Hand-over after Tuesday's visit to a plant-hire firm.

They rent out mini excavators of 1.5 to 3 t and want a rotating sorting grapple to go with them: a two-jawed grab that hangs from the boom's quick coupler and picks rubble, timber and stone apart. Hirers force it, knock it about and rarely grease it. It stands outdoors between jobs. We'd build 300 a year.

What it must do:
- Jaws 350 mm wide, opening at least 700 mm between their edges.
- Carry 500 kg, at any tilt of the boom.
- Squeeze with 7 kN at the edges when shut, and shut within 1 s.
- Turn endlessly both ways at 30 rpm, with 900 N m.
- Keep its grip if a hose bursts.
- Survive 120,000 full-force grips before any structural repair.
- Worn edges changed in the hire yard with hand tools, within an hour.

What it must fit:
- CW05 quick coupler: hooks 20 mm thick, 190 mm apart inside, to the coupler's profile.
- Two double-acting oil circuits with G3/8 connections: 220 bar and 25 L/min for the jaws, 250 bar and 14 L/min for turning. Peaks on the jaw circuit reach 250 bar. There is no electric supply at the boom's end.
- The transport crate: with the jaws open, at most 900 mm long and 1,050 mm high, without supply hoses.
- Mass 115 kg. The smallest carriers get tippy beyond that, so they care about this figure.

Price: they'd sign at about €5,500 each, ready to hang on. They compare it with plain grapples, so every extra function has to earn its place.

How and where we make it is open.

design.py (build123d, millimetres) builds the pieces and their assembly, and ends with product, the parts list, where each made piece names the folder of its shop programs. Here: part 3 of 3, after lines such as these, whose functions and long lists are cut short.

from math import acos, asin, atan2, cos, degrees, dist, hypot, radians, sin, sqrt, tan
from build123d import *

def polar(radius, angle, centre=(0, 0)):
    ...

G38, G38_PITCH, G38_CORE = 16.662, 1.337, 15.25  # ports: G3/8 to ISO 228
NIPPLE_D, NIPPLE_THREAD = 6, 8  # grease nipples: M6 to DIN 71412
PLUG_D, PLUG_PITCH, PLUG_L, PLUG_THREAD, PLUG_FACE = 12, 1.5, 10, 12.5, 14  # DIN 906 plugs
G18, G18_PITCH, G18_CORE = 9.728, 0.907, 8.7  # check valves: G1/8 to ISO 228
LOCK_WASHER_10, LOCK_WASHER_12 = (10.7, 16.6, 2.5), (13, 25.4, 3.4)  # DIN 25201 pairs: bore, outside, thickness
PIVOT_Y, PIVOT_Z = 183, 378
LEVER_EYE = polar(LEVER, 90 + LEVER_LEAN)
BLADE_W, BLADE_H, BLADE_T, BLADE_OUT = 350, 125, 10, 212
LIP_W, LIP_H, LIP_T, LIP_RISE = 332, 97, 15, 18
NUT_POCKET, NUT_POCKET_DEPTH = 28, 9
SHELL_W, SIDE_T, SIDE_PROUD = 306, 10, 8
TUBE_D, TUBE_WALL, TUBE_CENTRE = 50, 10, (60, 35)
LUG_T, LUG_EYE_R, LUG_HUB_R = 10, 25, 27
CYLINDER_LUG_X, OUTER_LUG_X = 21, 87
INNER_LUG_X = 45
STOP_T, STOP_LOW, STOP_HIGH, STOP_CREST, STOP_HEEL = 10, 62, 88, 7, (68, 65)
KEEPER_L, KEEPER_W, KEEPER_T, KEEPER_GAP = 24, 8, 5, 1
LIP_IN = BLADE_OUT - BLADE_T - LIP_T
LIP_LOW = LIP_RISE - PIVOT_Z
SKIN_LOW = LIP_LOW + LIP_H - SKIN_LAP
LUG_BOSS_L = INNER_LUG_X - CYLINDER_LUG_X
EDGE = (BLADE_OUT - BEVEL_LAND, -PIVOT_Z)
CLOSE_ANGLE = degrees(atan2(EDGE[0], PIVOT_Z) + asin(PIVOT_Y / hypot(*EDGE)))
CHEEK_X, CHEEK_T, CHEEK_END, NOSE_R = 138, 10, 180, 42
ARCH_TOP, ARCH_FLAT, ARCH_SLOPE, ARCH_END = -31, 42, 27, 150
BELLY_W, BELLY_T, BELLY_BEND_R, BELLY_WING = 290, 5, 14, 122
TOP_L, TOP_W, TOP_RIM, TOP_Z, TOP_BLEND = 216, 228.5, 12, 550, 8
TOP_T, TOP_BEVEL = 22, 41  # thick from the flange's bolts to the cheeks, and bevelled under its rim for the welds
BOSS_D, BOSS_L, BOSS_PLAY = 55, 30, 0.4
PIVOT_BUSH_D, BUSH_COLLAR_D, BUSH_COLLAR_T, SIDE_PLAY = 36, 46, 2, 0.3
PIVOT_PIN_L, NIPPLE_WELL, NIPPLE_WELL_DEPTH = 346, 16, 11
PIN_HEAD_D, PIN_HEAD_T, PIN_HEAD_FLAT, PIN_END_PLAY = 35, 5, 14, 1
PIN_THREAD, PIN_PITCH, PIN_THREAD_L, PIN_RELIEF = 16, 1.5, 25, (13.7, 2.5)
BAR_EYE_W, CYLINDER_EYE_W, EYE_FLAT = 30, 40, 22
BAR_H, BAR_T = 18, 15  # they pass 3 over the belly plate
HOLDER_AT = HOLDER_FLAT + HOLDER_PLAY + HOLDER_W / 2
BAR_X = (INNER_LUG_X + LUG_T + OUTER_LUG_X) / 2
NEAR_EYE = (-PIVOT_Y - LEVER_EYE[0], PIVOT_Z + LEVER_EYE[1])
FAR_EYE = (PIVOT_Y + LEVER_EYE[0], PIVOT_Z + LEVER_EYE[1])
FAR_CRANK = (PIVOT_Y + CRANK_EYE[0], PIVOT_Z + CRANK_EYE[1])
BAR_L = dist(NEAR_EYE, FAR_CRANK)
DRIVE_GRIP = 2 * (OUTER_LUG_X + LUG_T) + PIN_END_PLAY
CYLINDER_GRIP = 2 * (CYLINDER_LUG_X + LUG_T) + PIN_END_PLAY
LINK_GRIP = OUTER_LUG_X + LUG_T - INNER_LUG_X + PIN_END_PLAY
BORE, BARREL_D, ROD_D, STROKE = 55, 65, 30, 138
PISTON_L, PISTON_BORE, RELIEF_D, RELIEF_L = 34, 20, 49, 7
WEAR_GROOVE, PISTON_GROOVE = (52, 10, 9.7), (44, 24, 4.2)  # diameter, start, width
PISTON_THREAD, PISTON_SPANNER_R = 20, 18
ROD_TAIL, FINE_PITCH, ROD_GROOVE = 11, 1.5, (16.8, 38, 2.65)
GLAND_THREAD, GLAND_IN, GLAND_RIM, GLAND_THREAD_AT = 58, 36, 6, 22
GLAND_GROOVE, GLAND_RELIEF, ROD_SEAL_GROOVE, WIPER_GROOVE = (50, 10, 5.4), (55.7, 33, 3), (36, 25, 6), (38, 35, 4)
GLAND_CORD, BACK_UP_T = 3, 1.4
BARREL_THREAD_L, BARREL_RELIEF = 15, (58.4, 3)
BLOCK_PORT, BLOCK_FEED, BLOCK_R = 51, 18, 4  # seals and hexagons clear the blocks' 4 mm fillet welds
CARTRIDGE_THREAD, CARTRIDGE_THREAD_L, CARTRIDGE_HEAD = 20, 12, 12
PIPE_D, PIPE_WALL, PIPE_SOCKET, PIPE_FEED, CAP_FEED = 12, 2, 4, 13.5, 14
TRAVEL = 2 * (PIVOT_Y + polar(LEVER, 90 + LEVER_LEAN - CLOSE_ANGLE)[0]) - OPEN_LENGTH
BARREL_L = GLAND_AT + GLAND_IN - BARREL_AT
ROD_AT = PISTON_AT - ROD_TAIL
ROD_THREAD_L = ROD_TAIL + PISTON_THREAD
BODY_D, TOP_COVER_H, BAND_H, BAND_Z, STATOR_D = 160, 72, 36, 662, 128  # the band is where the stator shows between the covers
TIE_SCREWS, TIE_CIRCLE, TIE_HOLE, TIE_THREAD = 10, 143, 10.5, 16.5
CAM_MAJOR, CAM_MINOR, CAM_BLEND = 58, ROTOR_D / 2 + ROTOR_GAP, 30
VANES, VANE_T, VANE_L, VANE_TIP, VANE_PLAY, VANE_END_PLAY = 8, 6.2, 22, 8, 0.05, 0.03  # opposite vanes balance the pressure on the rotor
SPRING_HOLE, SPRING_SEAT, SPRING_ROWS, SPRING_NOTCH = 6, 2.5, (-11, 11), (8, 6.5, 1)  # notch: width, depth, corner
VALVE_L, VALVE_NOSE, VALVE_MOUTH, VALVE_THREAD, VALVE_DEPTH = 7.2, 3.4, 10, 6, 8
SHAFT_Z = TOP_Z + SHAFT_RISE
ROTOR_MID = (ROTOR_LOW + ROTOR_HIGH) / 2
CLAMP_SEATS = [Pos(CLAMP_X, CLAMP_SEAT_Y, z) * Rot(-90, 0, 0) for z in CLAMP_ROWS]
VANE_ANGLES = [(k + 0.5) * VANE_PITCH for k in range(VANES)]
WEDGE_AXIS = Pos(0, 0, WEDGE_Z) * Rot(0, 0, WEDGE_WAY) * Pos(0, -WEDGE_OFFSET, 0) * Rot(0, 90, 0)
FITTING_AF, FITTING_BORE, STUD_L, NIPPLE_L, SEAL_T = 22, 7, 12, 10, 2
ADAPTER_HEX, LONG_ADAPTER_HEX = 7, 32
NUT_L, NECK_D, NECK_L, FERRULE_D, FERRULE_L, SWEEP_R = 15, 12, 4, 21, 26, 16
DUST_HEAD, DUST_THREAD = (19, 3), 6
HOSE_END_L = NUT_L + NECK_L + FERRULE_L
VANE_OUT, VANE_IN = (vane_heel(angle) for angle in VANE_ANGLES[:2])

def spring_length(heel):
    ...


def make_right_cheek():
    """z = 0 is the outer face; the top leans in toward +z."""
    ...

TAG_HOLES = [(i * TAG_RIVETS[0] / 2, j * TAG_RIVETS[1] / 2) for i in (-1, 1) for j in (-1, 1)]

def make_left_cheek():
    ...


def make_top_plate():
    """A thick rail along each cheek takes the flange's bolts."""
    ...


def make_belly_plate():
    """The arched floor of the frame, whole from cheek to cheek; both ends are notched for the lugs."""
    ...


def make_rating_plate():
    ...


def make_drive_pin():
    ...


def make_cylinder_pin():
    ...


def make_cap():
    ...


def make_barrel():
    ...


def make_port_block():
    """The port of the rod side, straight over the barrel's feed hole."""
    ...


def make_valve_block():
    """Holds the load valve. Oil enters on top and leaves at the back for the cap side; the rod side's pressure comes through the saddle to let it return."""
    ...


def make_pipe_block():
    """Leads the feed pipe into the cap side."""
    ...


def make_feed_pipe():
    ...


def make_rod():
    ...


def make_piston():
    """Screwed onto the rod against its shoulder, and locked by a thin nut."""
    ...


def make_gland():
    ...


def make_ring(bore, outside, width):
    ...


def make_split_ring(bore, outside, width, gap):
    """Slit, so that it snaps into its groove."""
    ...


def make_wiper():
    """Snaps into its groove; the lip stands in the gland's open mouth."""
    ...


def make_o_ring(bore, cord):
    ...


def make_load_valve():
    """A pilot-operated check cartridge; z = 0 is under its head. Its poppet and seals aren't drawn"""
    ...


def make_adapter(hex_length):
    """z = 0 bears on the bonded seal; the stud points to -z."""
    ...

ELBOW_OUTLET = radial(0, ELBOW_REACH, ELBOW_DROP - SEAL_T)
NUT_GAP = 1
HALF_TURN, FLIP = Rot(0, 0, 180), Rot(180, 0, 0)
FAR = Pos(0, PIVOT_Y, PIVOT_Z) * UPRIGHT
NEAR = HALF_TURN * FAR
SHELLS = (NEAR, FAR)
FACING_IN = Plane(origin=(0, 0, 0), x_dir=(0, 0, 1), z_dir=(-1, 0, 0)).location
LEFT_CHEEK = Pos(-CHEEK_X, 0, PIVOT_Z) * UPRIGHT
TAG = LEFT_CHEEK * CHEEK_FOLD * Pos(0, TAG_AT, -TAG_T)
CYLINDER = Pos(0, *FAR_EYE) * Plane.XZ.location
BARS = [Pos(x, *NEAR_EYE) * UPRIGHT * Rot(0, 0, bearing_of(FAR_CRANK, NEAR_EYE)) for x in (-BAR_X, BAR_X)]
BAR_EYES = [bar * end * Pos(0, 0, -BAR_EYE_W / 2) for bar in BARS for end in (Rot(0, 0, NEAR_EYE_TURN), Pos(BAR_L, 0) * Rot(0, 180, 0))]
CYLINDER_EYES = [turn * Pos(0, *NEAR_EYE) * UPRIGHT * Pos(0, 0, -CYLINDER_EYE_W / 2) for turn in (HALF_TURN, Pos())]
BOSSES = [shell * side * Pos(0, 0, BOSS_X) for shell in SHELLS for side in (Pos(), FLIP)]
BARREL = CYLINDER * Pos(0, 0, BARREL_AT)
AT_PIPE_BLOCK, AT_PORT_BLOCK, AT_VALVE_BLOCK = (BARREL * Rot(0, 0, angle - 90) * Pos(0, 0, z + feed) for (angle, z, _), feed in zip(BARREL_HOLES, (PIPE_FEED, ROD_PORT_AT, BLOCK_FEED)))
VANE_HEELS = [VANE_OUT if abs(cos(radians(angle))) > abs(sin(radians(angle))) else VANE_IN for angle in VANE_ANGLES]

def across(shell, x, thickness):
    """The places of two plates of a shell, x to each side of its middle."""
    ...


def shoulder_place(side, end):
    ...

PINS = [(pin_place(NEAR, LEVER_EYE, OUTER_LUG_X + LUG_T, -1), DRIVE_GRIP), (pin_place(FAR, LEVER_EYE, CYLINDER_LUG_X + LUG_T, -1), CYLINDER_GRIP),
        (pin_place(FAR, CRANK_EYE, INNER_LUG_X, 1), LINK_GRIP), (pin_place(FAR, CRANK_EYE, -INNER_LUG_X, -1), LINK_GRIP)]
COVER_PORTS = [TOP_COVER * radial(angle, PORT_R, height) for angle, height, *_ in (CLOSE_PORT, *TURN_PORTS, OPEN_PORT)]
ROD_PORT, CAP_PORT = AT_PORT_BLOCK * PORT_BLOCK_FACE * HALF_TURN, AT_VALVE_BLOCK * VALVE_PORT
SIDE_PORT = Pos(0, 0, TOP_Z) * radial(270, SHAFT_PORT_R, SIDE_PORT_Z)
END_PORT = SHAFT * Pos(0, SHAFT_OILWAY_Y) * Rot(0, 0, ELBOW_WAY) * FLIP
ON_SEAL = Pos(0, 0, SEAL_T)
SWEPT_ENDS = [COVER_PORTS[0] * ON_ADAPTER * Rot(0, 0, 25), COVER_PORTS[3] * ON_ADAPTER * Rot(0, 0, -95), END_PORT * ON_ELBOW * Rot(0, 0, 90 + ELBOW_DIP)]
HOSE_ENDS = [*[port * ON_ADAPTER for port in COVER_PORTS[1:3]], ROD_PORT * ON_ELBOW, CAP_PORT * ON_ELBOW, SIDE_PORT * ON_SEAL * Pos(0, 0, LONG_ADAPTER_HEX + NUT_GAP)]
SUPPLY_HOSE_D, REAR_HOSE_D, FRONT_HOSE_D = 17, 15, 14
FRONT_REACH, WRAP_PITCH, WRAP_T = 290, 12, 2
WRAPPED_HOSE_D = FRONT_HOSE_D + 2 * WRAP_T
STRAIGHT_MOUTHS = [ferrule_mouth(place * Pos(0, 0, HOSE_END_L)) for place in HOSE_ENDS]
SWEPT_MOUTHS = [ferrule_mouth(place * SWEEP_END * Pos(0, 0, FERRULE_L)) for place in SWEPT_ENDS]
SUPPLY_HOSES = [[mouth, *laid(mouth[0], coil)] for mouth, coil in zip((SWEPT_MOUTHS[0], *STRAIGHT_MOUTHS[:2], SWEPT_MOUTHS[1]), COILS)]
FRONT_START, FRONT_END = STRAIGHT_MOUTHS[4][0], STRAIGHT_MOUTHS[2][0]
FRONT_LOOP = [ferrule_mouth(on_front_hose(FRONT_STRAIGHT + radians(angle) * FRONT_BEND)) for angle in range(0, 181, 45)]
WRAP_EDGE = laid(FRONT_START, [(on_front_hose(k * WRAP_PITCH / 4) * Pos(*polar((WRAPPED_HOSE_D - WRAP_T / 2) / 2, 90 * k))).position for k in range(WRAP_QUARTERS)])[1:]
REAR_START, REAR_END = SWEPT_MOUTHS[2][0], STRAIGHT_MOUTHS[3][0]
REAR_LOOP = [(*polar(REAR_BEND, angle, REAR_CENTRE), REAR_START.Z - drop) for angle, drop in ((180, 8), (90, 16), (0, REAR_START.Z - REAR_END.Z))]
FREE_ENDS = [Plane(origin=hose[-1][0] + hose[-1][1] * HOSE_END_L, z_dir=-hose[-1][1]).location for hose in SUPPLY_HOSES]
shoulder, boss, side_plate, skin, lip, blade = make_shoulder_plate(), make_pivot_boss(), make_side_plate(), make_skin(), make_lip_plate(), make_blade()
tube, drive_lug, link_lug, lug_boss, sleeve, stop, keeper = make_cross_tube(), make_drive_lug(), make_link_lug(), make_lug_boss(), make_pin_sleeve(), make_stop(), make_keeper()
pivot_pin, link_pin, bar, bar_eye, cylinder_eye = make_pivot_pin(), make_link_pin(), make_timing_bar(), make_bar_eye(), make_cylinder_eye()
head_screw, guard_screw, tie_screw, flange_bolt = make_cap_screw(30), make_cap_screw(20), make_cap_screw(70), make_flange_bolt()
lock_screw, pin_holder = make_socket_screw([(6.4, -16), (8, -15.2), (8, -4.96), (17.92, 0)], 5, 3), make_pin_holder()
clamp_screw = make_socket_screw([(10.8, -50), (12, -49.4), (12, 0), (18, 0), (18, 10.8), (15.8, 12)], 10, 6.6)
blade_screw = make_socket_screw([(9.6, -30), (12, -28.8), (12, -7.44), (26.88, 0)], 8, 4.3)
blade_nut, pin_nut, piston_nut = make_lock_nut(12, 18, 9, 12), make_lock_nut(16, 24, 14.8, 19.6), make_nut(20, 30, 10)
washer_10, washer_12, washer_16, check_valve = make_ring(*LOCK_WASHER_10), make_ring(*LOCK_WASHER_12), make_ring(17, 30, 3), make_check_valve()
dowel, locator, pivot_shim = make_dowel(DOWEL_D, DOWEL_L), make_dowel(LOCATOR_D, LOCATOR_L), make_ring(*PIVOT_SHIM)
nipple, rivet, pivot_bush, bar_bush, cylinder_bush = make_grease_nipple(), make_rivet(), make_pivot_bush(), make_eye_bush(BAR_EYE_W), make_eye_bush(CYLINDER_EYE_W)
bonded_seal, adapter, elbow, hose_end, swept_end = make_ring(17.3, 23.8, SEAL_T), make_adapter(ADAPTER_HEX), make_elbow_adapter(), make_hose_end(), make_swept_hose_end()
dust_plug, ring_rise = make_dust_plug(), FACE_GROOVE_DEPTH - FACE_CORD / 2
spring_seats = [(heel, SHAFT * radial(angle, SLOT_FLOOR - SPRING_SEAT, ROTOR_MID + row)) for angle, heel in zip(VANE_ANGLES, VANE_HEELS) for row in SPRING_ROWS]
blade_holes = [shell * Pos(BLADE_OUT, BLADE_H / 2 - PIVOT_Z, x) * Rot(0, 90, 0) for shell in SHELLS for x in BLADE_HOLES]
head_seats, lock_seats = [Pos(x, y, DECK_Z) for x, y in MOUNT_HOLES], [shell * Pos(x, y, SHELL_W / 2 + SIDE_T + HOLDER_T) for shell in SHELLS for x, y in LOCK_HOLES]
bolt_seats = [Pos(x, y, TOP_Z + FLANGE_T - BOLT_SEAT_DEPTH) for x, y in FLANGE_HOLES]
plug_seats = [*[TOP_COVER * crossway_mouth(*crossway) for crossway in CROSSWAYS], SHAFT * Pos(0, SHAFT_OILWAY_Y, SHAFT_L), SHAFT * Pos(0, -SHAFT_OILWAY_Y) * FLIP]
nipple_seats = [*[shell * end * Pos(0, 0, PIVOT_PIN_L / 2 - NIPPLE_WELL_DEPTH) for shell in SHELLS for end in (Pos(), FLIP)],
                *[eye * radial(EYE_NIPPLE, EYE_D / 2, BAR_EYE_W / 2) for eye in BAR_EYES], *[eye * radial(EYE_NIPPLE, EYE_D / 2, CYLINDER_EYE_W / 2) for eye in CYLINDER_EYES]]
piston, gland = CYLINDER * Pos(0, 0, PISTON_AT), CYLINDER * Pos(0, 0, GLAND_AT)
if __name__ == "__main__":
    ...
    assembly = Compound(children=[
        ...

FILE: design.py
        *[Pos(0, 0, TOP_Z) * seat * clamp_screw for seat in CLAMP_SEATS],  # Clamp screw
        *[seat * washer_12 for seat in bolt_seats],  # Washer M12
        *[seat * Pos(0, 0, LOCK_WASHER_12[2]) * flange_bolt for seat in bolt_seats],  # Flange bolt
        LEFT_CHEEK * make_left_cheek(),  # Left cheek-1
        HALF_TURN * LEFT_CHEEK * make_right_cheek(),  # Right cheek-1
        Pos(0, 0, TOP_Z - TOP_T) * make_top_plate(),  # Top plate-1
        *[shoulder_place(side, end) * shoulder for end in (180, 0) for side in (1, -1)],  # Shoulder plate
        Pos(0, 0, PIVOT_Z + ARCH_TOP - BELLY_T) * make_belly_plate(),  # Belly plate-1
        *[place * boss for place in BOSSES],  # Pivot boss
        *[place * pivot_bush for place in BOSSES],  # Pivot bush
        *[place * Pos(0, 0, BOSS_L + BUSH_COLLAR_T) * pivot_shim for place in BOSSES],  # Pivot shim
        TAG * make_rating_plate(),  # Rating plate-1
        *[TAG * Pos(x, y) * FLIP * rivet for x, y in TAG_HOLES],  # Rivet
        *[place * side_plate for shell in SHELLS for place in across(shell, SHELL_W / 2, SIDE_T)],  # Side plate
        *[shell * Pos(LIP_IN, SKIN_LOW) * FACING_IN * skin for shell in SHELLS],  # Skin
        *[shell * Pos(LIP_IN + LIP_T, LIP_LOW) * FACING_IN * lip for shell in SHELLS],  # Lip plate
        *[shell * Pos(BLADE_OUT, -PIVOT_Z) * FACING_IN * blade for shell in SHELLS],  # Blade
        *[hole * blade_screw for hole in blade_holes],  # Blade screw
        *[hole * Pos(0, 0, NUT_POCKET_DEPTH - BLADE_T - LIP_T) * FLIP * blade_nut for hole in blade_holes],  # Blade nut
        *[shell * Pos(*TUBE_CENTRE, -SHELL_W / 2) * tube for shell in SHELLS],  # Cross tube
        *[place * drive_lug for shell, x in ((NEAR, CYLINDER_LUG_X), (NEAR, OUTER_LUG_X), (FAR, CYLINDER_LUG_X)) for place in across(shell, x, LUG_T)],  # Drive lug
        *[place * link_lug for x in (INNER_LUG_X, OUTER_LUG_X) for place in across(FAR, x, LUG_T)],  # Link lug
        *[place * lug_boss for place in across(NEAR * Pos(*LEVER_EYE), CYLINDER_LUG_X + LUG_T, LUG_BOSS_L)],  # Lug boss
        *[shell * Pos(0, 0, -CYLINDER_LUG_X) * sleeve for shell in SHELLS],  # Pin sleeve
        *[place * stop for shell in SHELLS for place in across(shell, CHEEK_X - STOP_T, STOP_T)],  # Stop
        *[place * Pos(PIN_HEAD_FLAT + KEEPER_GAP + KEEPER_W / 2, 0, -KEEPER_T) * keeper for place, _ in PINS],  # Keeper
        *[shell * pivot_pin for shell in SHELLS],  # Pivot pin
        *[shell * Pos(HOLDER_AT, 0, SHELL_W / 2 + SIDE_T) * pin_holder for shell in SHELLS],  # Pin holder
        *[seat * lock_screw for seat in lock_seats],  # Lock screw
        PINS[0][0] * make_drive_pin(),  # Drive pin-1
        PINS[1][0] * make_cylinder_pin(),  # Cylinder pin-1
        *[place * link_pin for place, _ in PINS[2:]],  # Link pin
        *[place * Pos(0, 0, grip) * washer_16 for place, grip in PINS],  # Washer M16
        *[place * Pos(0, 0, grip + 3) * pin_nut for place, grip in PINS],  # Pin nut
        *[place * Pos(BAR_L / 2, 0, -BAR_T / 2) * bar for place in BARS],  # Timing bar
        *[place * bar_eye for place in BAR_EYES],  # Bar eye
        *[place * bar_bush for place in BAR_EYES],  # Bar bush
        *[place * cylinder_eye for place in CYLINDER_EYES],  # Cylinder eye
        *[place * cylinder_bush for place in CYLINDER_EYES],  # Cylinder bush
        *[seat * nipple for seat in nipple_seats],  # Grease nipple
        CYLINDER * Pos(0, 0, EYE_FLAT) * make_cap(),  # Cap-1
        BARREL * make_barrel(),  # Barrel-1
        AT_PORT_BLOCK * make_port_block(),  # Port block-1
        AT_VALVE_BLOCK * make_valve_block(),  # Valve block-1
        AT_VALVE_BLOCK * Pos(0, BLOCK_PORT) * make_load_valve(),  # Load valve-1
        AT_PIPE_BLOCK * make_pipe_block(),  # Pipe block-1
        AT_PIPE_BLOCK * Pos(0, BLOCK_PORT, -PIPE_SOCKET) * make_feed_pipe(),  # Feed pipe-1
        gland * make_gland(),  # Gland-1
        gland * Pos(0, 0, GLAND_GROOVE[1] + (GLAND_GROOVE[2] - BACK_UP_T) / 2) * make_o_ring(GLAND_GROOVE[0], GLAND_CORD),  # Gland O-ring-1
        gland * Pos(0, 0, GLAND_GROOVE[1] + GLAND_GROOVE[2] - BACK_UP_T) * make_split_ring(GLAND_GROOVE[0], BORE, BACK_UP_T, 0.3),  # Back-up ring-1
        gland * Pos(0, 0, ROD_SEAL_GROOVE[1] + 0.4) * make_ring(ROD_D - 1, ROD_SEAL_GROOVE[0], 5.2),  # Rod seal-1
        gland * Pos(0, 0, WIPER_GROOVE[1] + 0.2) * make_wiper(),  # Wiper-1
        CYLINDER * Pos(0, 0, ROD_AT) * make_rod(),  # Rod-1
        CYLINDER * Pos(0, 0, ROD_AT + ROD_GROOVE[1] + ROD_GROOVE[2] / 2) * make_o_ring(ROD_GROOVE[0], 2),  # Rod O-ring-1
        piston * make_piston(),  # Piston-1
        piston * Pos(0, 0, WEAR_GROOVE[1] + 0.1) * make_split_ring(WEAR_GROOVE[0], BORE - 0.06, WEAR_GROOVE[2] - 0.2, 2),  # Wear ring-1
        piston * Pos(0, 0, PISTON_GROOVE[1] + 0.2) * make_ring(PISTON_GROOVE[0], BORE + 1.4, 3.8),  # Piston seal-1
        piston * FLIP * piston_nut,  # Piston nut-1

        *[port * bonded_seal for port in (*COVER_PORTS, ROD_PORT, CAP_PORT, SIDE_PORT, END_PORT)],  # Bonded seal
        *[port * ON_SEAL * adapter for port in COVER_PORTS],  # Adapter
        SIDE_PORT * ON_SEAL * make_adapter(LONG_ADAPTER_HEX),  # Long adapter-1
        *[port * ON_SEAL * elbow for port in (END_PORT, CAP_PORT, ROD_PORT)],  # Elbow adapter
        *[place * hose_end for place in HOSE_ENDS],  # Hose end
        *[place * swept_end for place in SWEPT_ENDS],  # Swept hose end
        *[place * hose_end for place in FREE_ENDS],  # Free hose end
        *[place * dust_plug for place in FREE_ENDS],  # Dust plug
    ])

    def copies(name, *numbers):
        return [f"{name}-{n}" for n in numbers]

    def run(name, first, last):
        return copies(name, *range(first, last + 1))

    def made(name, material, finish, **more):
        return {name: {"folder": name.lower().replace(" ", "_"), "material": material, "finish": finish, **more}}

    def bought(name, sold_as, **more):
        return {name: {"bought": sold_as, **more}}

    def thread(male, d, pitch, place, length):
        """A thread that runs from a place along its -z."""
        return {"male": male, "d": d, "pitch": pitch, "from": list(place.position), "to": list((place * Pos(0, 0, -length)).position)}

    def put(names, way, travel):
        return {"put": [names] if isinstance(names, str) else names, "from": list(way), "travel": travel}

    def way_of(place, sense=1):
        return [round(sense * v, 6) for v in Plane(place).z_dir]

    def joined(kind, first, others):
        return [[first, other, kind] for other in others]

    def hose(d, points, bodies):
        return {"d": d, "finish": "black rubber", "through": [[body, list(point), list(way)] for body, (point, way) in zip(bodies, points)]}

    def oilway(inlet, outlet):
        ends = [list((port * Pos(0, 0, -STUD_L / 2)).position) for port in (inlet, outlet)]
        return {"of": "hydraulic oil", "bar": 220, "in": ends[0], "out": ends[1], "bore": 5}

    # The 42CrMo4 is bought quenched and tempered, and the iron is GJS-600-3
    S355, WEAR, ALLOY, IRON = "structural steel S355", "wear steel 450 HB", "alloy steel 42CrMo4", "ductile iron"
    RED, GREY, BLACK, ZINC = "#d8222b paint", "#4b5055 paint", "#17171a paint", "zinc steel"
    ABOVE, BELOW, LEFT, RIGHT, FRONT, BACK = (0, 0, 1), (0, 0, -1), (-1, 0, 0), (1, 0, 0), (0, -1, 0), (0, 1, 0)
    PU, NBR = {"material": "TPU", "finish": "blue plastic"}, {"material": "rubber NBR", "finish": "black rubber"}
    BRONZE, PLATED, BRIGHT = {"material": "phosphor bronze", "finish": "bronze"}, {"material": "steel", "finish": ZINC}, {"material": "steel", "finish": "steel"}
    STUD = thread(True, G38, G38_PITCH, Pos(), STUD_L)
    SWIVEL = thread(False, G38, G38_PITCH, FLIP, NIPPLE_L - NUT_GAP)

    pieces = {
        **made("Head plate", S355, RED), **made("Hook plate", S355, RED), **made("Gusset", S355, RED), **made("Locking loop", S355, RED),
        **made("Guard block", S355, RED), **made("Hose guard", "mild steel S235", RED),
        **made("Top cover", IRON, BLACK), **made("Stator", WEAR, BLACK), **made("Bottom cover", IRON, BLACK), **made("Rotor shaft", ALLOY, "steel"),
        **made("Vane", "bearing steel 100Cr6", "steel"), **made("Vane spring", "spring steel", "steel"), **made("Pressed vane spring", "spring steel", "steel"),
        **made("Shim", "bearing steel 100Cr6", "steel"), **made("Upper shim", "bearing steel 100Cr6", "steel"),
        **made("Output flange", "cast steel", BLACK), **made("Wedge", ALLOY, "blackened steel"),
        **made("Left cheek", S355, GREY), **made("Right cheek", S355, GREY), **made("Top plate", S355, GREY), **made("Shoulder plate", S355, GREY),
        **made("Belly plate", S355, GREY), **made("Pivot boss", S355, GREY), **made("Rating plate", "aluminium 5052-H32", "#57524a anodised aluminium"),
        **made("Side plate", WEAR, GREY), **made("Skin", WEAR, GREY), **made("Lip plate", S355, GREY), **made("Blade", WEAR, RED), **made("Cross tube", "structural steel S690", GREY),
        **made("Drive lug", S355, GREY), **made("Link lug", S355, GREY), **made("Lug boss", S355, GREY), **made("Pin sleeve", S355, GREY),
        **made("Stop", S355, GREY), **made("Keeper", S355, GREY),
        **made("Pin holder", S355, ZINC), **made("Pivot pin", ALLOY, ZINC), **made("Drive pin", ALLOY, ZINC), **made("Cylinder pin", ALLOY, ZINC), **made("Link pin", ALLOY, ZINC),
        **made("Timing bar", S355, GREY), **made("Bar eye", S355, GREY), **made("Cylinder eye", S355, GREY), **made("Cap", S355, GREY), **made("Port block", S355, GREY),
        **made("Valve block", S355, GREY), **made("Pipe block", S355, GREY), **made("Feed pipe", S355, GREY),
        **made("Barrel", S355, GREY, threads=[thread(False, GLAND_THREAD, FINE_PITCH, Pos(0, 0, BARREL_L), BARREL_THREAD_L)]),
        **made("Gland", IRON, GREY, threads=[thread(True, GLAND_THREAD, FINE_PITCH, Pos(0, 0, GLAND_RELIEF[1]), GLAND_RELIEF[1] - GLAND_THREAD_AT)]),
        **made("Rod", S355, "chrome", threads=[thread(True, PISTON_BORE, FINE_PITCH, Pos(0, 0, ROD_THREAD_L), ROD_THREAD_L)]),
        **made("Piston", IRON, "cast iron", threads=[thread(False, PISTON_BORE, FINE_PITCH, Pos(0, 0, PISTON_THREAD), PISTON_THREAD)]),
        # Cap screws are class 12.9, the wedge screw 45H, the others 10.9. Gland, wedge screw, tie screws, clamp screws and lock screws are set with thread locker, which isn't drawn
        **bought("Guard screw", "ISO4762 M10x20", finish="blackened steel"), **bought("Head screw", "ISO4762 M10x30", finish="blackened steel"),
        **bought("Lock screw", "ISO10642 M8x16", finish="blackened steel"), **bought("Tie screw", "ISO4762 M10x70", finish="blackened steel"),
        **bought("Blade screw", "ISO10642 M12x30", finish="blackened steel"), **bought("Clamp screw", "ISO4762 M12x50", finish="blackened steel"),
        **bought("Blade nut", "ISO 7042 all-metal lock nut M12", material="steel", finish="blackened steel", grams=15, threads=[thread(False, 12, 1.75, Pos(0, 0, 12), 12)]),
        **bought("Flange bolt", "ISO4017 M12x50", finish="blackened steel"), **bought("Wedge screw", "ISO4026 M20x20", finish="blackened steel"),
        **bought("Pin nut", "ISO10511 M16x1.5"), **bought("Piston nut", "ISO4035 M20x1.5"), **bought("Dowel", "ISO2338 6x16"),
        **bought("Locating pin", "ISO 8734 hardened dowel pin 10 x 20", **BRIGHT, grams=12),
        **bought("Pivot shim", "DIN 988 shim ring 30 x 42 x 1.5", **BRIGHT, grams=8),
        **bought("Load valve", "pilot-operated check valve cartridge M20 x 1.5, 350 bar, 40 L/min, pilot ratio 3:1", **PLATED, grams=90,
                 threads=[thread(True, CARTRIDGE_THREAD, FINE_PITCH, Pos(), CARTRIDGE_THREAD_L)]),
        **bought("Washer M10", "DIN 25201 wedge-lock washer M10", **PLATED, grams=2.3), **bought("Washer M12", "DIN 25201 wide wedge-lock washer M12", **PLATED, grams=9),
        **bought("Washer M16", "ISO7089 M16"),
        **bought("Check valve", "screw-in check valve G1/8, 700 bar", **BRIGHT, grams=3, threads=[thread(True, G18, G18_PITCH, Pos(), VALVE_L - VALVE_NOSE)]),
        **bought("Cover O-ring", "ORING 120x2.5", **NBR), **bought("Gland O-ring", "ORING 50x3", **NBR), **bought("Rod O-ring", "ORING 16.8x2", **NBR),
        **bought("Swivel seal", "rotary swivel seal 45 x 52 x 3.2, 350 bar", **PU, grams=2), **bought("Shaft seal", "rotary shaft seal 60 x 70 x 8, 300 bar", **PU, grams=8),
        **bought("V-ring", "V-ring seal VA 60", **NBR, grams=5), **bought("Rod seal", "rod seal 30 x 36 x 6, 400 bar", **PU, grams=3),
        **bought("Wiper", "rod wiper seal 30 x 38 x 4/7", **PU, grams=2), **bought("Piston seal", "piston seal 55 x 44 x 4.2, 400 bar", **PU, grams=4),
        **bought("Wear ring", "split guide strip 55 x 52 x 9.5", material="acetal (POM)", finish="black plastic", grams=3, flexible=True),
        **bought("Back-up ring", "split back-up ring 50 x 55 x 1.4", material="PTFE", finish="white plastic", grams=1, flexible=True),
        **bought("Thrust bearing race", "needle thrust bearing AXK 6085 with washer AS 6085", **BRIGHT, grams=22),
        **bought("Thrust bearing rollers", "needle thrust bearing AXK 6085 with washer AS 6085", **BRIGHT, grams=35),
        **bought("Upper thrust race", "needle thrust bearing AXK 4565 with washer AS 4565", **BRIGHT, grams=13),
        **bought("Upper thrust rollers", "needle thrust bearing AXK 4565 with washer AS 4565", **BRIGHT, grams=20),
        **bought("Shaft bush", "steel-backed PTFE plain bush 60 x 65 x 25", **BRIGHT, grams=92), **bought("Spigot bush", "steel-backed PTFE plain bush 40 x 44 x 20", **BRIGHT, grams=39),
        **bought("Pivot bush", "flanged bronze plain bush 30 x 36 x 32, grooved", **BRONZE, grams=95),
        **bought("Bar bush", "bronze plain bush 25 x 30 x 30, grooved", **BRONZE, grams=55), **bought("Cylinder bush", "bronze plain bush 25 x 30 x 40, grooved", **BRONZE, grams=73),
        # The plugs' threads taper 1:16 (DIN 158) and wedge in their holes, on anaerobic sealant; taper and sealant aren't drawn
        **bought("Plug", "DIN 906 socket plug M12 x 1.5", material="steel", finish="blackened steel", grams=6, threads=[thread(True, PLUG_D, PLUG_PITCH, Pos(), PLUG_L)]),
        **bought("Grease nipple", "DIN 71412 A grease nipple M6", **PLATED, grams=3, threads=[thread(True, NIPPLE_D, 1, Pos(), 5.5)]),
        **bought("Rivet", "ISO 8746 grooved drive stud 3 x 6", **PLATED, grams=0.5),  # it grips by three ridges, 3.15 across, which aren't drawn
        **bought("Bonded seal", "bonded sealing washer G3/8", **PLATED, grams=3),  # a steel ring; its rubber lip isn't drawn
        **bought("Adapter", "hydraulic adapter G3/8 male, 400 bar", **PLATED, grams=50, threads=[STUD, thread(True, G38, G38_PITCH, Pos(0, 0, ADAPTER_HEX + NIPPLE_L), NIPPLE_L)]),
        **bought("Long adapter", "long hydraulic adapter G3/8 male, 400 bar", **PLATED, grams=120, threads=[STUD, thread(True, G38, G38_PITCH, Pos(0, 0, LONG_ADAPTER_HEX + NIPPLE_L), NIPPLE_L)]),
        **bought("Elbow adapter", "adjustable hydraulic elbow G3/8 male, 400 bar", **PLATED, grams=120, threads=[STUD, thread(True, G38, G38_PITCH, ELBOW_OUTLET * Pos(0, 0, NIPPLE_L), NIPPLE_L)]),
        # Each hose end has the tail for its hose's bore; all are drawn alike
        **bought("Hose end", "crimped hose fitting DKR G3/8 with swivel nut", **PLATED, grams=85, threads=[SWIVEL]),
        **bought("Swept hose end", "crimped hose fitting DKR 90 deg G3/8 with swivel nut", **PLATED, grams=100, threads=[SWIVEL]),
        **bought("Free hose end", "crimped hose fitting DKR G3/8 with swivel nut, to the carrier", **PLATED, grams=85, threads=[SWIVEL]),
        **bought("Dust plug", "threaded dust plug G3/8", material="HDPE", finish="#d9c22b plastic", grams=1.5, threads=[thread(True, G38, G38_PITCH, Pos(0, 0, DUST_THREAD), DUST_THREAD)]),
    }

    def shell_copies(n):
        return [*copies("Side plate", 2 * n - 1, 2 * n), *copies("Stop", 2 * n - 1, 2 * n), *run("Blade screw", 5 * n - 4, 5 * n), *run("Blade nut", 5 * n - 4, 5 * n),
                *copies("Grease nipple", 2 * n - 1, 2 * n), *[f"{name}-{n}" for name in ("Skin", "Lip plate", "Blade", "Cross tube", "Pin sleeve", "Pivot pin", "Pin holder")], *copies("Lock screw", 2 * n - 1, 2 * n)]

    def bar_copies(n):
        return [f"Timing bar-{n}", *copies("Bar eye", 2 * n - 1, 2 * n), *copies("Bar bush", 2 * n - 1, 2 * n), *copies("Grease nipple", 2 * n + 3, 2 * n + 4)]

    springs = [f"{name}-{sum(h == heel for h, _ in spring_seats[:k + 1])}" for k, (heel, _) in enumerate(spring_seats) for name in ["Vane spring" if heel == VANE_OUT else "Pressed vane spring"]]
    bodies = {
        "head": ["Head plate-1"],
        "frame": ["Rotor shaft-1", "Thrust bearing rollers-1", "Shim-1", "Upper thrust rollers-1", "Upper shim-1", "V-ring-1", "Output flange-1", "Wedge-1", "Wedge screw-1",
                  *copies("Clamp screw", 1, 2), *run("Washer M12", 1, 4), *run("Flange bolt", 1, 4), *copies("Locating pin", 2, 3), *copies("Plug", 5, 6), *springs,
                  "Left cheek-1", "Right cheek-1", "Top plate-1", "Belly plate-1", *run("Shoulder plate", 1, 4), *run("Pivot boss", 1, 4), *run("Pivot bush", 1, 4), *run("Pivot shim", 1, 4),
                  "Rating plate-1", *run("Rivet", 1, 4), *copies("Bonded seal", 7, 8), "Long adapter-1", "Elbow adapter-1", "Hose end-5", "Swept hose end-3"],
        **{f"vane {n}": [f"Vane-{n}"] for n in range(1, VANES + 1)},
        "near shell": [*shell_copies(1), *run("Drive lug", 1, 4), *copies("Lug boss", 1, 2), "Keeper-1", "Drive pin-1", "Washer M16-1", "Pin nut-1"],
        "far shell": [*shell_copies(2), *run("Drive lug", 5, 6), *run("Link lug", 1, 4), *run("Keeper", 2, 4), "Cylinder pin-1", *copies("Link pin", 1, 2), *run("Washer M16", 2, 4), *run("Pin nut", 2, 4)],
        "left bar": bar_copies(1),
        "right bar": bar_copies(2),
        "barrel": ["Barrel-1", "Cap-1", "Cylinder eye-1", "Cylinder bush-1", "Grease nipple-9", "Port block-1", "Valve block-1", "Load valve-1", "Pipe block-1", "Feed pipe-1",
                   "Gland-1", "Gland O-ring-1", "Back-up ring-1", "Rod seal-1", "Wiper-1", *copies("Bonded seal", 5, 6), *copies("Elbow adapter", 2, 3), *copies("Hose end", 3, 4)],
        "rod": ["Rod-1", "Cylinder eye-2", "Cylinder bush-2", "Grease nipple-10", "Rod O-ring-1", "Piston-1", "Wear ring-1", "Piston seal-1", "Piston nut-1"],
    }

    # All welds are MAG fillets, or V seams where an edge is bevelled. The beads aren't drawn
    def shell_welds(n, lugs):
        sides = copies("Side plate", 2 * n - 1, 2 * n)
        return [*joined("weld", f"Cross tube-{n}", [*lugs, *sides, *copies("Stop", 2 * n - 1, 2 * n)]), *joined("weld", f"Skin-{n}", [f"Cross tube-{n}", *lugs, *sides, f"Lip plate-{n}"]),
                *joined("weld", f"Lip plate-{n}", sides), *joined("weld", f"Pin sleeve-{n}", lugs[:2])]

    joins = [
        *joined("weld", "Head plate-1", [*copies("Hook plate", 1, 2), *run("Gusset", 1, 4)]),
        *[join for n in (1, 2) for join in joined("weld", f"Hook plate-{n}", [*copies("Gusset", 2 * n - 1, 2 * n), f"Locking loop-{n}", f"Guard block-{n}"])],
        *joined("weld", "Left cheek-1", ["Top plate-1", "Belly plate-1", *copies("Shoulder plate", 1, 4), *copies("Pivot boss", 1, 4)]),
        *joined("weld", "Right cheek-1", ["Top plate-1", "Belly plate-1", *copies("Shoulder plate", 2, 3), *copies("Pivot boss", 2, 3)]),
        *joined("weld", "Top plate-1", run("Shoulder plate", 1, 4)),
        *shell_welds(1, run("Drive lug", 1, 4)), *shell_welds(2, [*run("Drive lug", 5, 6), *run("Link lug", 1, 4)]),
        *[[f"Lug boss-{n}", f"Drive lug-{n}", "weld"] for n in (1, 2)],
        *[[f"Keeper-{n}", lug, "weld"] for n, lug in enumerate(("Drive lug-3", "Drive lug-5", "Link lug-1", "Link lug-2"), 1)],
        *[join for n in (1, 2) for join in joined("weld", f"Timing bar-{n}", copies("Bar eye", 2 * n - 1, 2 * n))],
        *joined("weld", "Barrel-1", ["Cap-1", "Port block-1", "Valve block-1", "Pipe block-1"]), *joined("weld", "Feed pipe-1", ["Valve block-1", "Pipe block-1"]),
        ["Cylinder eye-1", "Cap-1", "weld"], ["Cylinder eye-2", "Rod-1", "weld"],
        *[[f"Pivot bush-{n}", f"Pivot boss-{n}", "press"] for n in range(1, 5)], *[[f"Bar bush-{n}", f"Bar eye-{n}", "press"] for n in range(1, 5)],
        *[[f"Cylinder bush-{n}", f"Cylinder eye-{n}", "press"] for n in (1, 2)], *joined("press", "Left cheek-1", run("Rivet", 1, 4)),
        *joined("press", "Bottom cover-1", ["Shaft bush-1", *copies("Dowel", 1, 2)]), *joined("press", "Top cover-1", ["Spigot bush-1", "Locating pin-1", *copies("Dowel", 3, 4)]),
        *joined("press", "Top plate-1", copies("Locating pin", 2, 3)),
        ["Output flange-1", "Rotor shaft-1", "clamp"],
    ]

    def nippled(n):
        return put(f"Grease nipple-{n}", way_of(nipple_seats[n - 1]), 20)

    def ported(n, port, adapter_name):
        return [put(f"Bonded seal-{n}", way_of(port), 25), put(adapter_name, way_of(port), 25)]

    def lowered(name, seat, middle):
        """A fitting comes down through the top plate's hole, and then across to its seat."""
        off, before = Vector(way_of(seat)) * (STUD_L + 1), (seat * Pos(0, 0, STUD_L + 1 + middle)).position
        return {"put": [name], "path": [list(off), [0, -before.Y, 0], [0, 0, 14], [-before.X, 0, 0], [0, 0, 100]]}

    def locked(n):
        """A lever pin's washer and nut."""
        way = way_of(PINS[n - 1][0])
        return [put(f"Washer M16-{n}", way, PIN_THREAD_L + 1), put(f"Pin nut-{n}", way, PIN_THREAD_L - 1)]

    def linked(n, side):
        """A link pin goes in from between the lugs; the cheek is close, so the nut is slipped in from below while the pin is drawn back."""
        pin = f"Link pin-{n}"
        return [{"put": [pin], "path": [[-side * (LINK_GRIP + PIN_THREAD_L + 1), 0, 0], [0, 0, -100]]}, locked(n + 2)[0],
                {**put(f"Pin nut-{n + 2}", (0, 0.5, -0.87), 60), "aside": {pin: [-side * (PIN_THREAD_L - 2), 0, 0]}}]

    def shell_steps(n, lugs, extras):
        out = -1 if n == 1 else 1
        return [{"put": [f"Cross tube-{n}"]}, put(lugs[0], (out, 0, 0), 150), put(f"Pin sleeve-{n}", (-out, 0, 0), 60), put(lugs[1], (-out, 0, 0), 150),
                *[put(lug, (out * (1 - 2 * (k % 2)), 0, 0), 150) for k, lug in enumerate(lugs[2:])], *extras,
                put(f"Skin-{n}", (0, out, 0.6), 80), put(copies("Stop", 2 * n - 1, 2 * n), (0, -out * 0.5, 0.87), 50),
                put(f"Side plate-{2 * n - 1}", (out, 0, 0), 40), put(f"Side plate-{2 * n}", (-out, 0, 0), 40), put(f"Lip plate-{n}", (0, out, 0), 40)]

    def bladed(n):
        out = -1 if n == 1 else 1
        return [put(f"Blade-{n}", (0, out, 0), 40), put(run("Blade screw", 5 * n - 4, 5 * n), (0, out, 0), 40), put(run("Blade nut", 5 * n - 4, 5 * n), (0, -out, 0), 30)]

    def bar_steps(n):
        along = (Vector(0, *FAR_CRANK) - Vector(0, *NEAR_EYE)).normalized()
        return [{"put": [f"Timing bar-{n}"]}, put(f"Bar eye-{2 * n - 1}", -along, 30), put(f"Bar eye-{2 * n}", along, 30), put(copies("Bar bush", 2 * n - 1, 2 * n), RIGHT, 40), nippled(2 * n + 3), nippled(2 * n + 4)]

    def hung(n):
        out, side = (FRONT, LEFT) if n == 1 else (BACK, RIGHT)
        return [put(copies("Pivot shim", 2 * n - 1, 2 * n), BELOW, 70), put(f"Pivot pin-{n}", LEFT, PIVOT_PIN_L + 10), put(f"Pin holder-{n}", out, 40), put(copies("Lock screw", 2 * n - 1, 2 * n), side, 30),
                nippled(2 * n - 1), nippled(2 * n)]

    wedge_way, off_elbow, rows = way_of(WEDGE_AXIS), Vector(way_of(SWEPT_ENDS[2])), len(SPRING_ROWS)
    order = [
        {"group": "rod", "steps": [{"put": ["Rod-1"]}, put("Cylinder eye-2", FRONT, 30), put("Cylinder bush-2", RIGHT, 50), nippled(10),
                                   {"group": "gland", "steps": [{"put": ["Gland-1"]}, put("Rod seal-1", FRONT, 30), put("Wiper-1", FRONT, 20), put("Back-up ring-1", BACK, 25), put("Gland O-ring-1", BACK, 25)]},
                                   put("@gland", BACK, 240), put("Rod O-ring-1", BACK, 40),
                                   {"group": "piston", "steps": [{"put": ["Piston-1"]}, put("Piston seal-1", FRONT, 20), put("Wear ring-1", BACK, 30)]},
                                   put("@piston", BACK, 55), put("Piston nut-1", BACK, 20)]},
        # The barrel is bored, threaded and honed with its blocks welded on; the cap is welded last.
        {"group": "cylinder", "steps": [{"put": ["Barrel-1"]}, put("Port block-1", way_of(ROD_PORT), 30), put("Valve block-1", way_of(CAP_PORT), 30), put("Feed pipe-1", BACK, 20), put("Pipe block-1", BACK, 40),
                                        put("Cap-1", BACK, 20), put("Cylinder eye-1", BACK, 30), put("Cylinder bush-1", RIGHT, 50), put("Load valve-1", FRONT, 60), put("@rod", FRONT, 230)]},
        {"group": "left bar", "steps": bar_steps(1)},
        {"group": "right bar", "steps": bar_steps(2)},
        {"group": "near shell", "steps": [*shell_steps(1, [*copies("Drive lug", 1, 2), *copies("Lug boss", 1, 2), *copies("Drive lug", 3, 4)], [put("Keeper-1", LEFT, 20)]), *bladed(1),
                                          put("@left bar", BACK, 80), put("@right bar", BACK, 80), put("@cylinder", BACK, 80), put("Drive pin-1", LEFT, DRIVE_GRIP + PIN_THREAD_L + 10), *locked(1)]},
        {"group": "far shell", "steps": [*shell_steps(2, [*copies("Drive lug", 5, 6), *run("Link lug", 1, 4)], [put("Keeper-2", (0, -0.6, 0.8), 60), put(copies("Keeper", 3, 4), BELOW, 60)]), *bladed(2)]},
        # A piston-ring clamp holds the vanes flush with the rotor, until it slides out of the clamp into the stator.
        {"group": "rotor", "steps": [{"put": ["Rotor shaft-1"]}, put("Plug-5", ABOVE, 15), put("Plug-6", BELOW, 15),
                                     *[step for k, angle in enumerate(VANE_ANGLES) for way in [(*polar(1, angle), 0)] for step in (put(springs[rows * k:rows * (k + 1)], way, 40), put(f"Vane-{k + 1}", way, 40))]]},
        {"group": "top cover", "steps": [{"put": ["Top cover-1"]}, put("Spigot bush-1", BELOW, 70), put("Swivel seal-2", BELOW, 35), put("Swivel seal-1", BELOW, 25), put("Cover O-ring-2", BELOW, 10),
                                         put(copies("Dowel", 3, 4), BELOW, 20), put("Locating pin-1", ABOVE, 20), put(copies("Check valve", 1, 2), BELOW, 25),
                                         *[put(f"Plug-{n}", way_of(plug_seats[n - 1]), 25) for n in (1, 2, 3, 4)]]},
        {"group": "rotator", "steps": [{"put": ["Bottom cover-1"]}, put("Shaft seal-1", BELOW, 25), put("Shaft bush-1", ABOVE, 45), put(copies("Dowel", 1, 2), ABOVE, 20), put("Cover O-ring-1", ABOVE, 10),
                                       put("Thrust bearing race-1", ABOVE, 20), put("Thrust bearing rollers-1", ABOVE, 20), put("Shim-1", ABOVE, 15), put("Stator-1", ABOVE, 20), put("@rotor", ABOVE, 160),
                                       put("Upper shim-1", ABOVE, 65), put("Upper thrust rollers-1", ABOVE, 65), put("Upper thrust race-1", ABOVE, 65),
                                       put("@top cover", ABOVE, 70), put(run("Tie screw", 1, TIE_SCREWS), BELOW, 80),
                                       put("V-ring-1", BELOW, 70), put("Output flange-1", BELOW, 65), put("Wedge-1", wedge_way, 130), put("Wedge screw-1", wedge_way, 35),
                                       put(copies("Clamp screw", 1, 2), BACK, 85), *ported(7, SIDE_PORT, "Long adapter-1"), *ported(8, END_PORT, "Elbow adapter-1")]},
        {"group": "head", "steps": [{"put": ["Head plate-1"]}, put(copies("Hook plate", 1, 2), ABOVE, 30), put(run("Gusset", 1, 4), ABOVE, 60),
                                    *[put([f"Locking loop-{n}", f"Guard block-{n}"], way, 30) for n, way in ((1, RIGHT), (2, LEFT))]]},
        {"group": "frame", "steps": [{"put": ["Belly plate-1"]}, put("Left cheek-1", ABOVE, 40), put("Right cheek-1", ABOVE, 40), put("Top plate-1", ABOVE, 40),
                                     put(copies("Shoulder plate", 1, 2), FRONT, 100), put(copies("Shoulder plate", 3, 4), BACK, 100),
                                     *[put(copies(name, *numbers), way, 45) for name in ("Pivot boss", "Pivot bush") for numbers, way in (((1, 4), LEFT), ((2, 3), RIGHT))],
                                     put(copies("Locating pin", 2, 3), ABOVE, 20), put("Rating plate-1", way_of(TAG, -1), 20), put(run("Rivet", 1, 4), way_of(TAG, -1), 20)]},
        {"put": ["@frame"]},
        # The near shell comes in tipped, so that the bars pass over the belly plate.
        {"put": ["@near shell"], "turn": {"at": [0, -PIVOT_Y, PIVOT_Z], "axis": [1, 0, 0], "angle": 10}, "path": [[0, -60, 0], [0, -30, 5], [0, -360, 0]]}, *hung(1),
        put("@far shell", BACK, 200), *hung(2),
        {"put": ["Cylinder pin-1"], "path": [[CYLINDER_GRIP + PIN_THREAD_L + 1, 0, 0], [0, 160, 40]]}, *locked(2), *linked(1, 1), *linked(2, -1), nippled(9),
        lowered("Bonded seal-5", ROD_PORT, 0), lowered("Elbow adapter-3", ROD_PORT, 10), lowered("Bonded seal-6", CAP_PORT, 0), lowered("Elbow adapter-2", CAP_PORT, 10),
        put("Hose end-3", FRONT, 20), lowered("Hose end-4", HOSE_ENDS[3], HOSE_END_L / 2),
        put("@rotator", ABOVE, 60), put(run("Washer M12", 1, 4), ABOVE, 20), put(run("Flange bolt", 1, 4), ABOVE, 60),
        put("Hose end-5", way_of(SIDE_PORT), 20), {"put": ["Swept hose end-3"], "path": [list(off_elbow * NIPPLE_L), [0, 0, -5], list(off_elbow * NUT_L), [0, 65, 0], [60, 0, 0], [0, 200, 0]]},
        *[step for k, (port, end) in enumerate(zip(COVER_PORTS, ("Swept hose end-1", "Hose end-1", "Hose end-2", "Swept hose end-2"))) for step in (*ported(1 + k, port, f"Adapter-{1 + k}"), put(end, way_of(port), 20))],
        put("@head", ABOVE, 40), put(run("Washer M10", 1, 6), ABOVE, 20), put(run("Head screw", 1, 6), ABOVE, 40),
        put("Hose guard-1", BACK, 90), *[step for numbers, way in (((1, 2), LEFT), ((3, 4), RIGHT)) for step in (put(copies("Washer M10", *[n + 6 for n in numbers]), way, 15), put(copies("Guard screw", *numbers), way, 30))],
        *[put(f"{name}-{n}", way_of(place, -1), 20) for n, place in enumerate(FREE_ENDS, 1) for name in ("Free hose end", "Dust plug")],
    ]

    front_hose = [STRAIGHT_MOUTHS[4], *FRONT_LOOP, (FRONT_END, BACK)]
    rear_hose = [SWEPT_MOUTHS[2], *zip(REAR_LOOP, (Vector(0, 8, -1).normalized(), Vector(18, 0, -1).normalized(), FRONT)), (REAR_END, FRONT)]
    far_stop, close = round(CLOSE_ANGLE, 2), round(TRAVEL - 0.05, 2)

    product = {
        "name": "Rotating sorting grapple GSR2-350R",
        "yearly": 300,
        "pieces": pieces,
        "bodies": bodies,
        "joins": joins,
        "joints": [
            {"name": "rotate", "type": "hinge", "on": "head", "moves": "frame", "at": [0, 0, BAND_Z], "axis": [0, 0, 1]},
            {"name": "near shell", "type": "hinge", "on": "frame", "moves": "near shell", "at": [0, -PIVOT_Y, PIVOT_Z], "axis": [1, 0, 0], "range": [0, far_stop]},
            {"name": "far shell", "type": "hinge", "on": "frame", "moves": "far shell", "at": [0, PIVOT_Y, PIVOT_Z], "axis": [-1, 0, 0], "range": [0, far_stop]},
            {"name": "cap eye", "type": "hinge", "on": "far shell", "moves": "barrel", "at": [0, *FAR_EYE], "axis": [1, 0, 0]},
            {"name": "cylinder", "type": "slide", "on": "barrel", "moves": "rod", "at": [0, 0, FAR_EYE[1]], "axis": [0, -1, 0], "range": [0, close]},
            *[{"name": name, "type": "hinge", "on": "far shell", "moves": name, "at": [x, *FAR_CRANK], "axis": [1, 0, 0]} for name, x in (("left bar", -BAR_X), ("right bar", BAR_X))],
            *[{"name": f"vane {k + 1}", "type": "slide", "on": "frame", "moves": f"vane {k + 1}", "at": [*polar(heel, angle), SHAFT_Z + ROTOR_MID], "axis": [*polar(1, angle), 0],
               "range": [round(cam - VANE_L - heel, 2) for cam in (CAM_MINOR, CAM_MAJOR)]} for k, (angle, heel) in enumerate(zip(VANE_ANGLES, VANE_HEELS))],
        ],
        "loops": [{"between": [body, "near shell"], "at": [x, *NEAR_EYE], "axis": [1, 0, 0]} for body, x in (("rod", 0), ("left bar", -BAR_X), ("right bar", BAR_X))],
        "followers": [{"joint": f"vane {n}", "between": [f"Vane-{n}", "Stator-1"], "toward": 1} for n in range(1, VANES + 1)],
        "springs": [{"copy": name, "from": ["frame", list(seat.position)], "to": [f"vane {k // rows + 1}", list((seat * Pos(0, 0, spring_length(heel))).position)]}
                    for k, (name, (heel, seat)) in enumerate(zip(springs, spring_seats))],
        "stops": [{"joint": "cylinder", "at": 0, "between": ["Piston-1", "Cap-1"]}, {"joint": "cylinder", "at": close, "between": ["Blade-1", "Blade-2"]}],
        # Vane motor: 288 cm3 a turn. At 250 bar its weakest angle gives 1130 N m, less 215 for friction at vanes, seals and bearings.
        # Like all such rotators it has no brake: with the carrier's valves shut, its own leak lets an off-centre load creep round, about 8 degrees a second for each 100 N m.
        # Cylinder: 220 bar and 25 L/min, peak at 250 bar; the load valve keeps it shut. These figures are for closing; it opens with 36.7 kN at 250 mm/s
        "drives": [{"joint": "rotate", "by": ["Stator-1", "Rotor shaft-1"], "rated": 900, "peak": 900, "speed": 180, "brake": False},
                   {"joint": "cylinder", "by": ["Barrel-1", "Rod-1"], "rated": 52000, "peak": 59000, "speed": 175, "brake": True}],
        "tools": [{"on": "Blade-1", "at": [0, -PIVOT_Y - EDGE[0], 0], "payload_kg": 250}, {"on": "Blade-2", "at": [0, PIVOT_Y + EDGE[0], 0], "payload_kg": 250}],  # 500 kg, shared by the shells

        # No electrics: the carrier supplies two hydraulic circuits, and its valves and safety lever stop them.
        # Shells, 220 bar, 25 L/min: hoses 1 and 4, swivel, shaft, then the front hose to the rod side, and the rear hose through the load valve and the feed pipe to the cap side.
        # Rotation, 250 bar, 14 L/min, of which 5 leak across the motor at full torque and 40 C: hoses 2 and 3, crossways, kidneys and check valves.
        "cables": [*[hose(SUPPLY_HOSE_D, points, ["head"] * len(points)) for points in SUPPLY_HOSES],
                   hose(WRAPPED_HOSE_D, front_hose, ["frame"] * (1 + len(FRONT_LOOP)) + ["barrel"]), hose(REAR_HOSE_D, rear_hose, ["frame"] * 2 + ["barrel"] * 3),
                   hose(WRAP_T, WRAP_EDGE, ["frame"] * len(WRAP_EDGE))],
        "order": order,
        "show": [{"move": {"cylinder": close}, "seconds": 1.5}, {"move": {"rotate": 180}, "seconds": 1.5}, {"move": {"cylinder": 0}, "seconds": 1.5}, {"move": {"rotate": 360}, "seconds": 1.5}],
        "carries": [{"on": ["Blade-1", "Blade-2"], "newtons": 4900}],
        "stands": False,  # it hangs on the carrier's coupler, and is parked open on its blades
        "mounted": ["Hook plate-1", "Hook plate-2"],
        "part_of": "mini excavator",
        "digs": ["Blade-1", "Blade-2"],
        "spec": {"grams": 115000, "size": [None, 790, 935], "mates": [["Top cover-1", "G3/8"]],
                 "work": [{"drive": "cylinder", "by": "fluid", "out": "near shell", "travel": far_stop, "newtons": 7000 * 390, "rated": 52000}],
                 "loads": [{"in": "Barrel-1", "bar": 220}, {"in": "Stator-1", "bar": 250}],
                 "flows": [oilway(COVER_PORTS[3], SIDE_PORT), oilway(COVER_PORTS[0], END_PORT)]},
    }
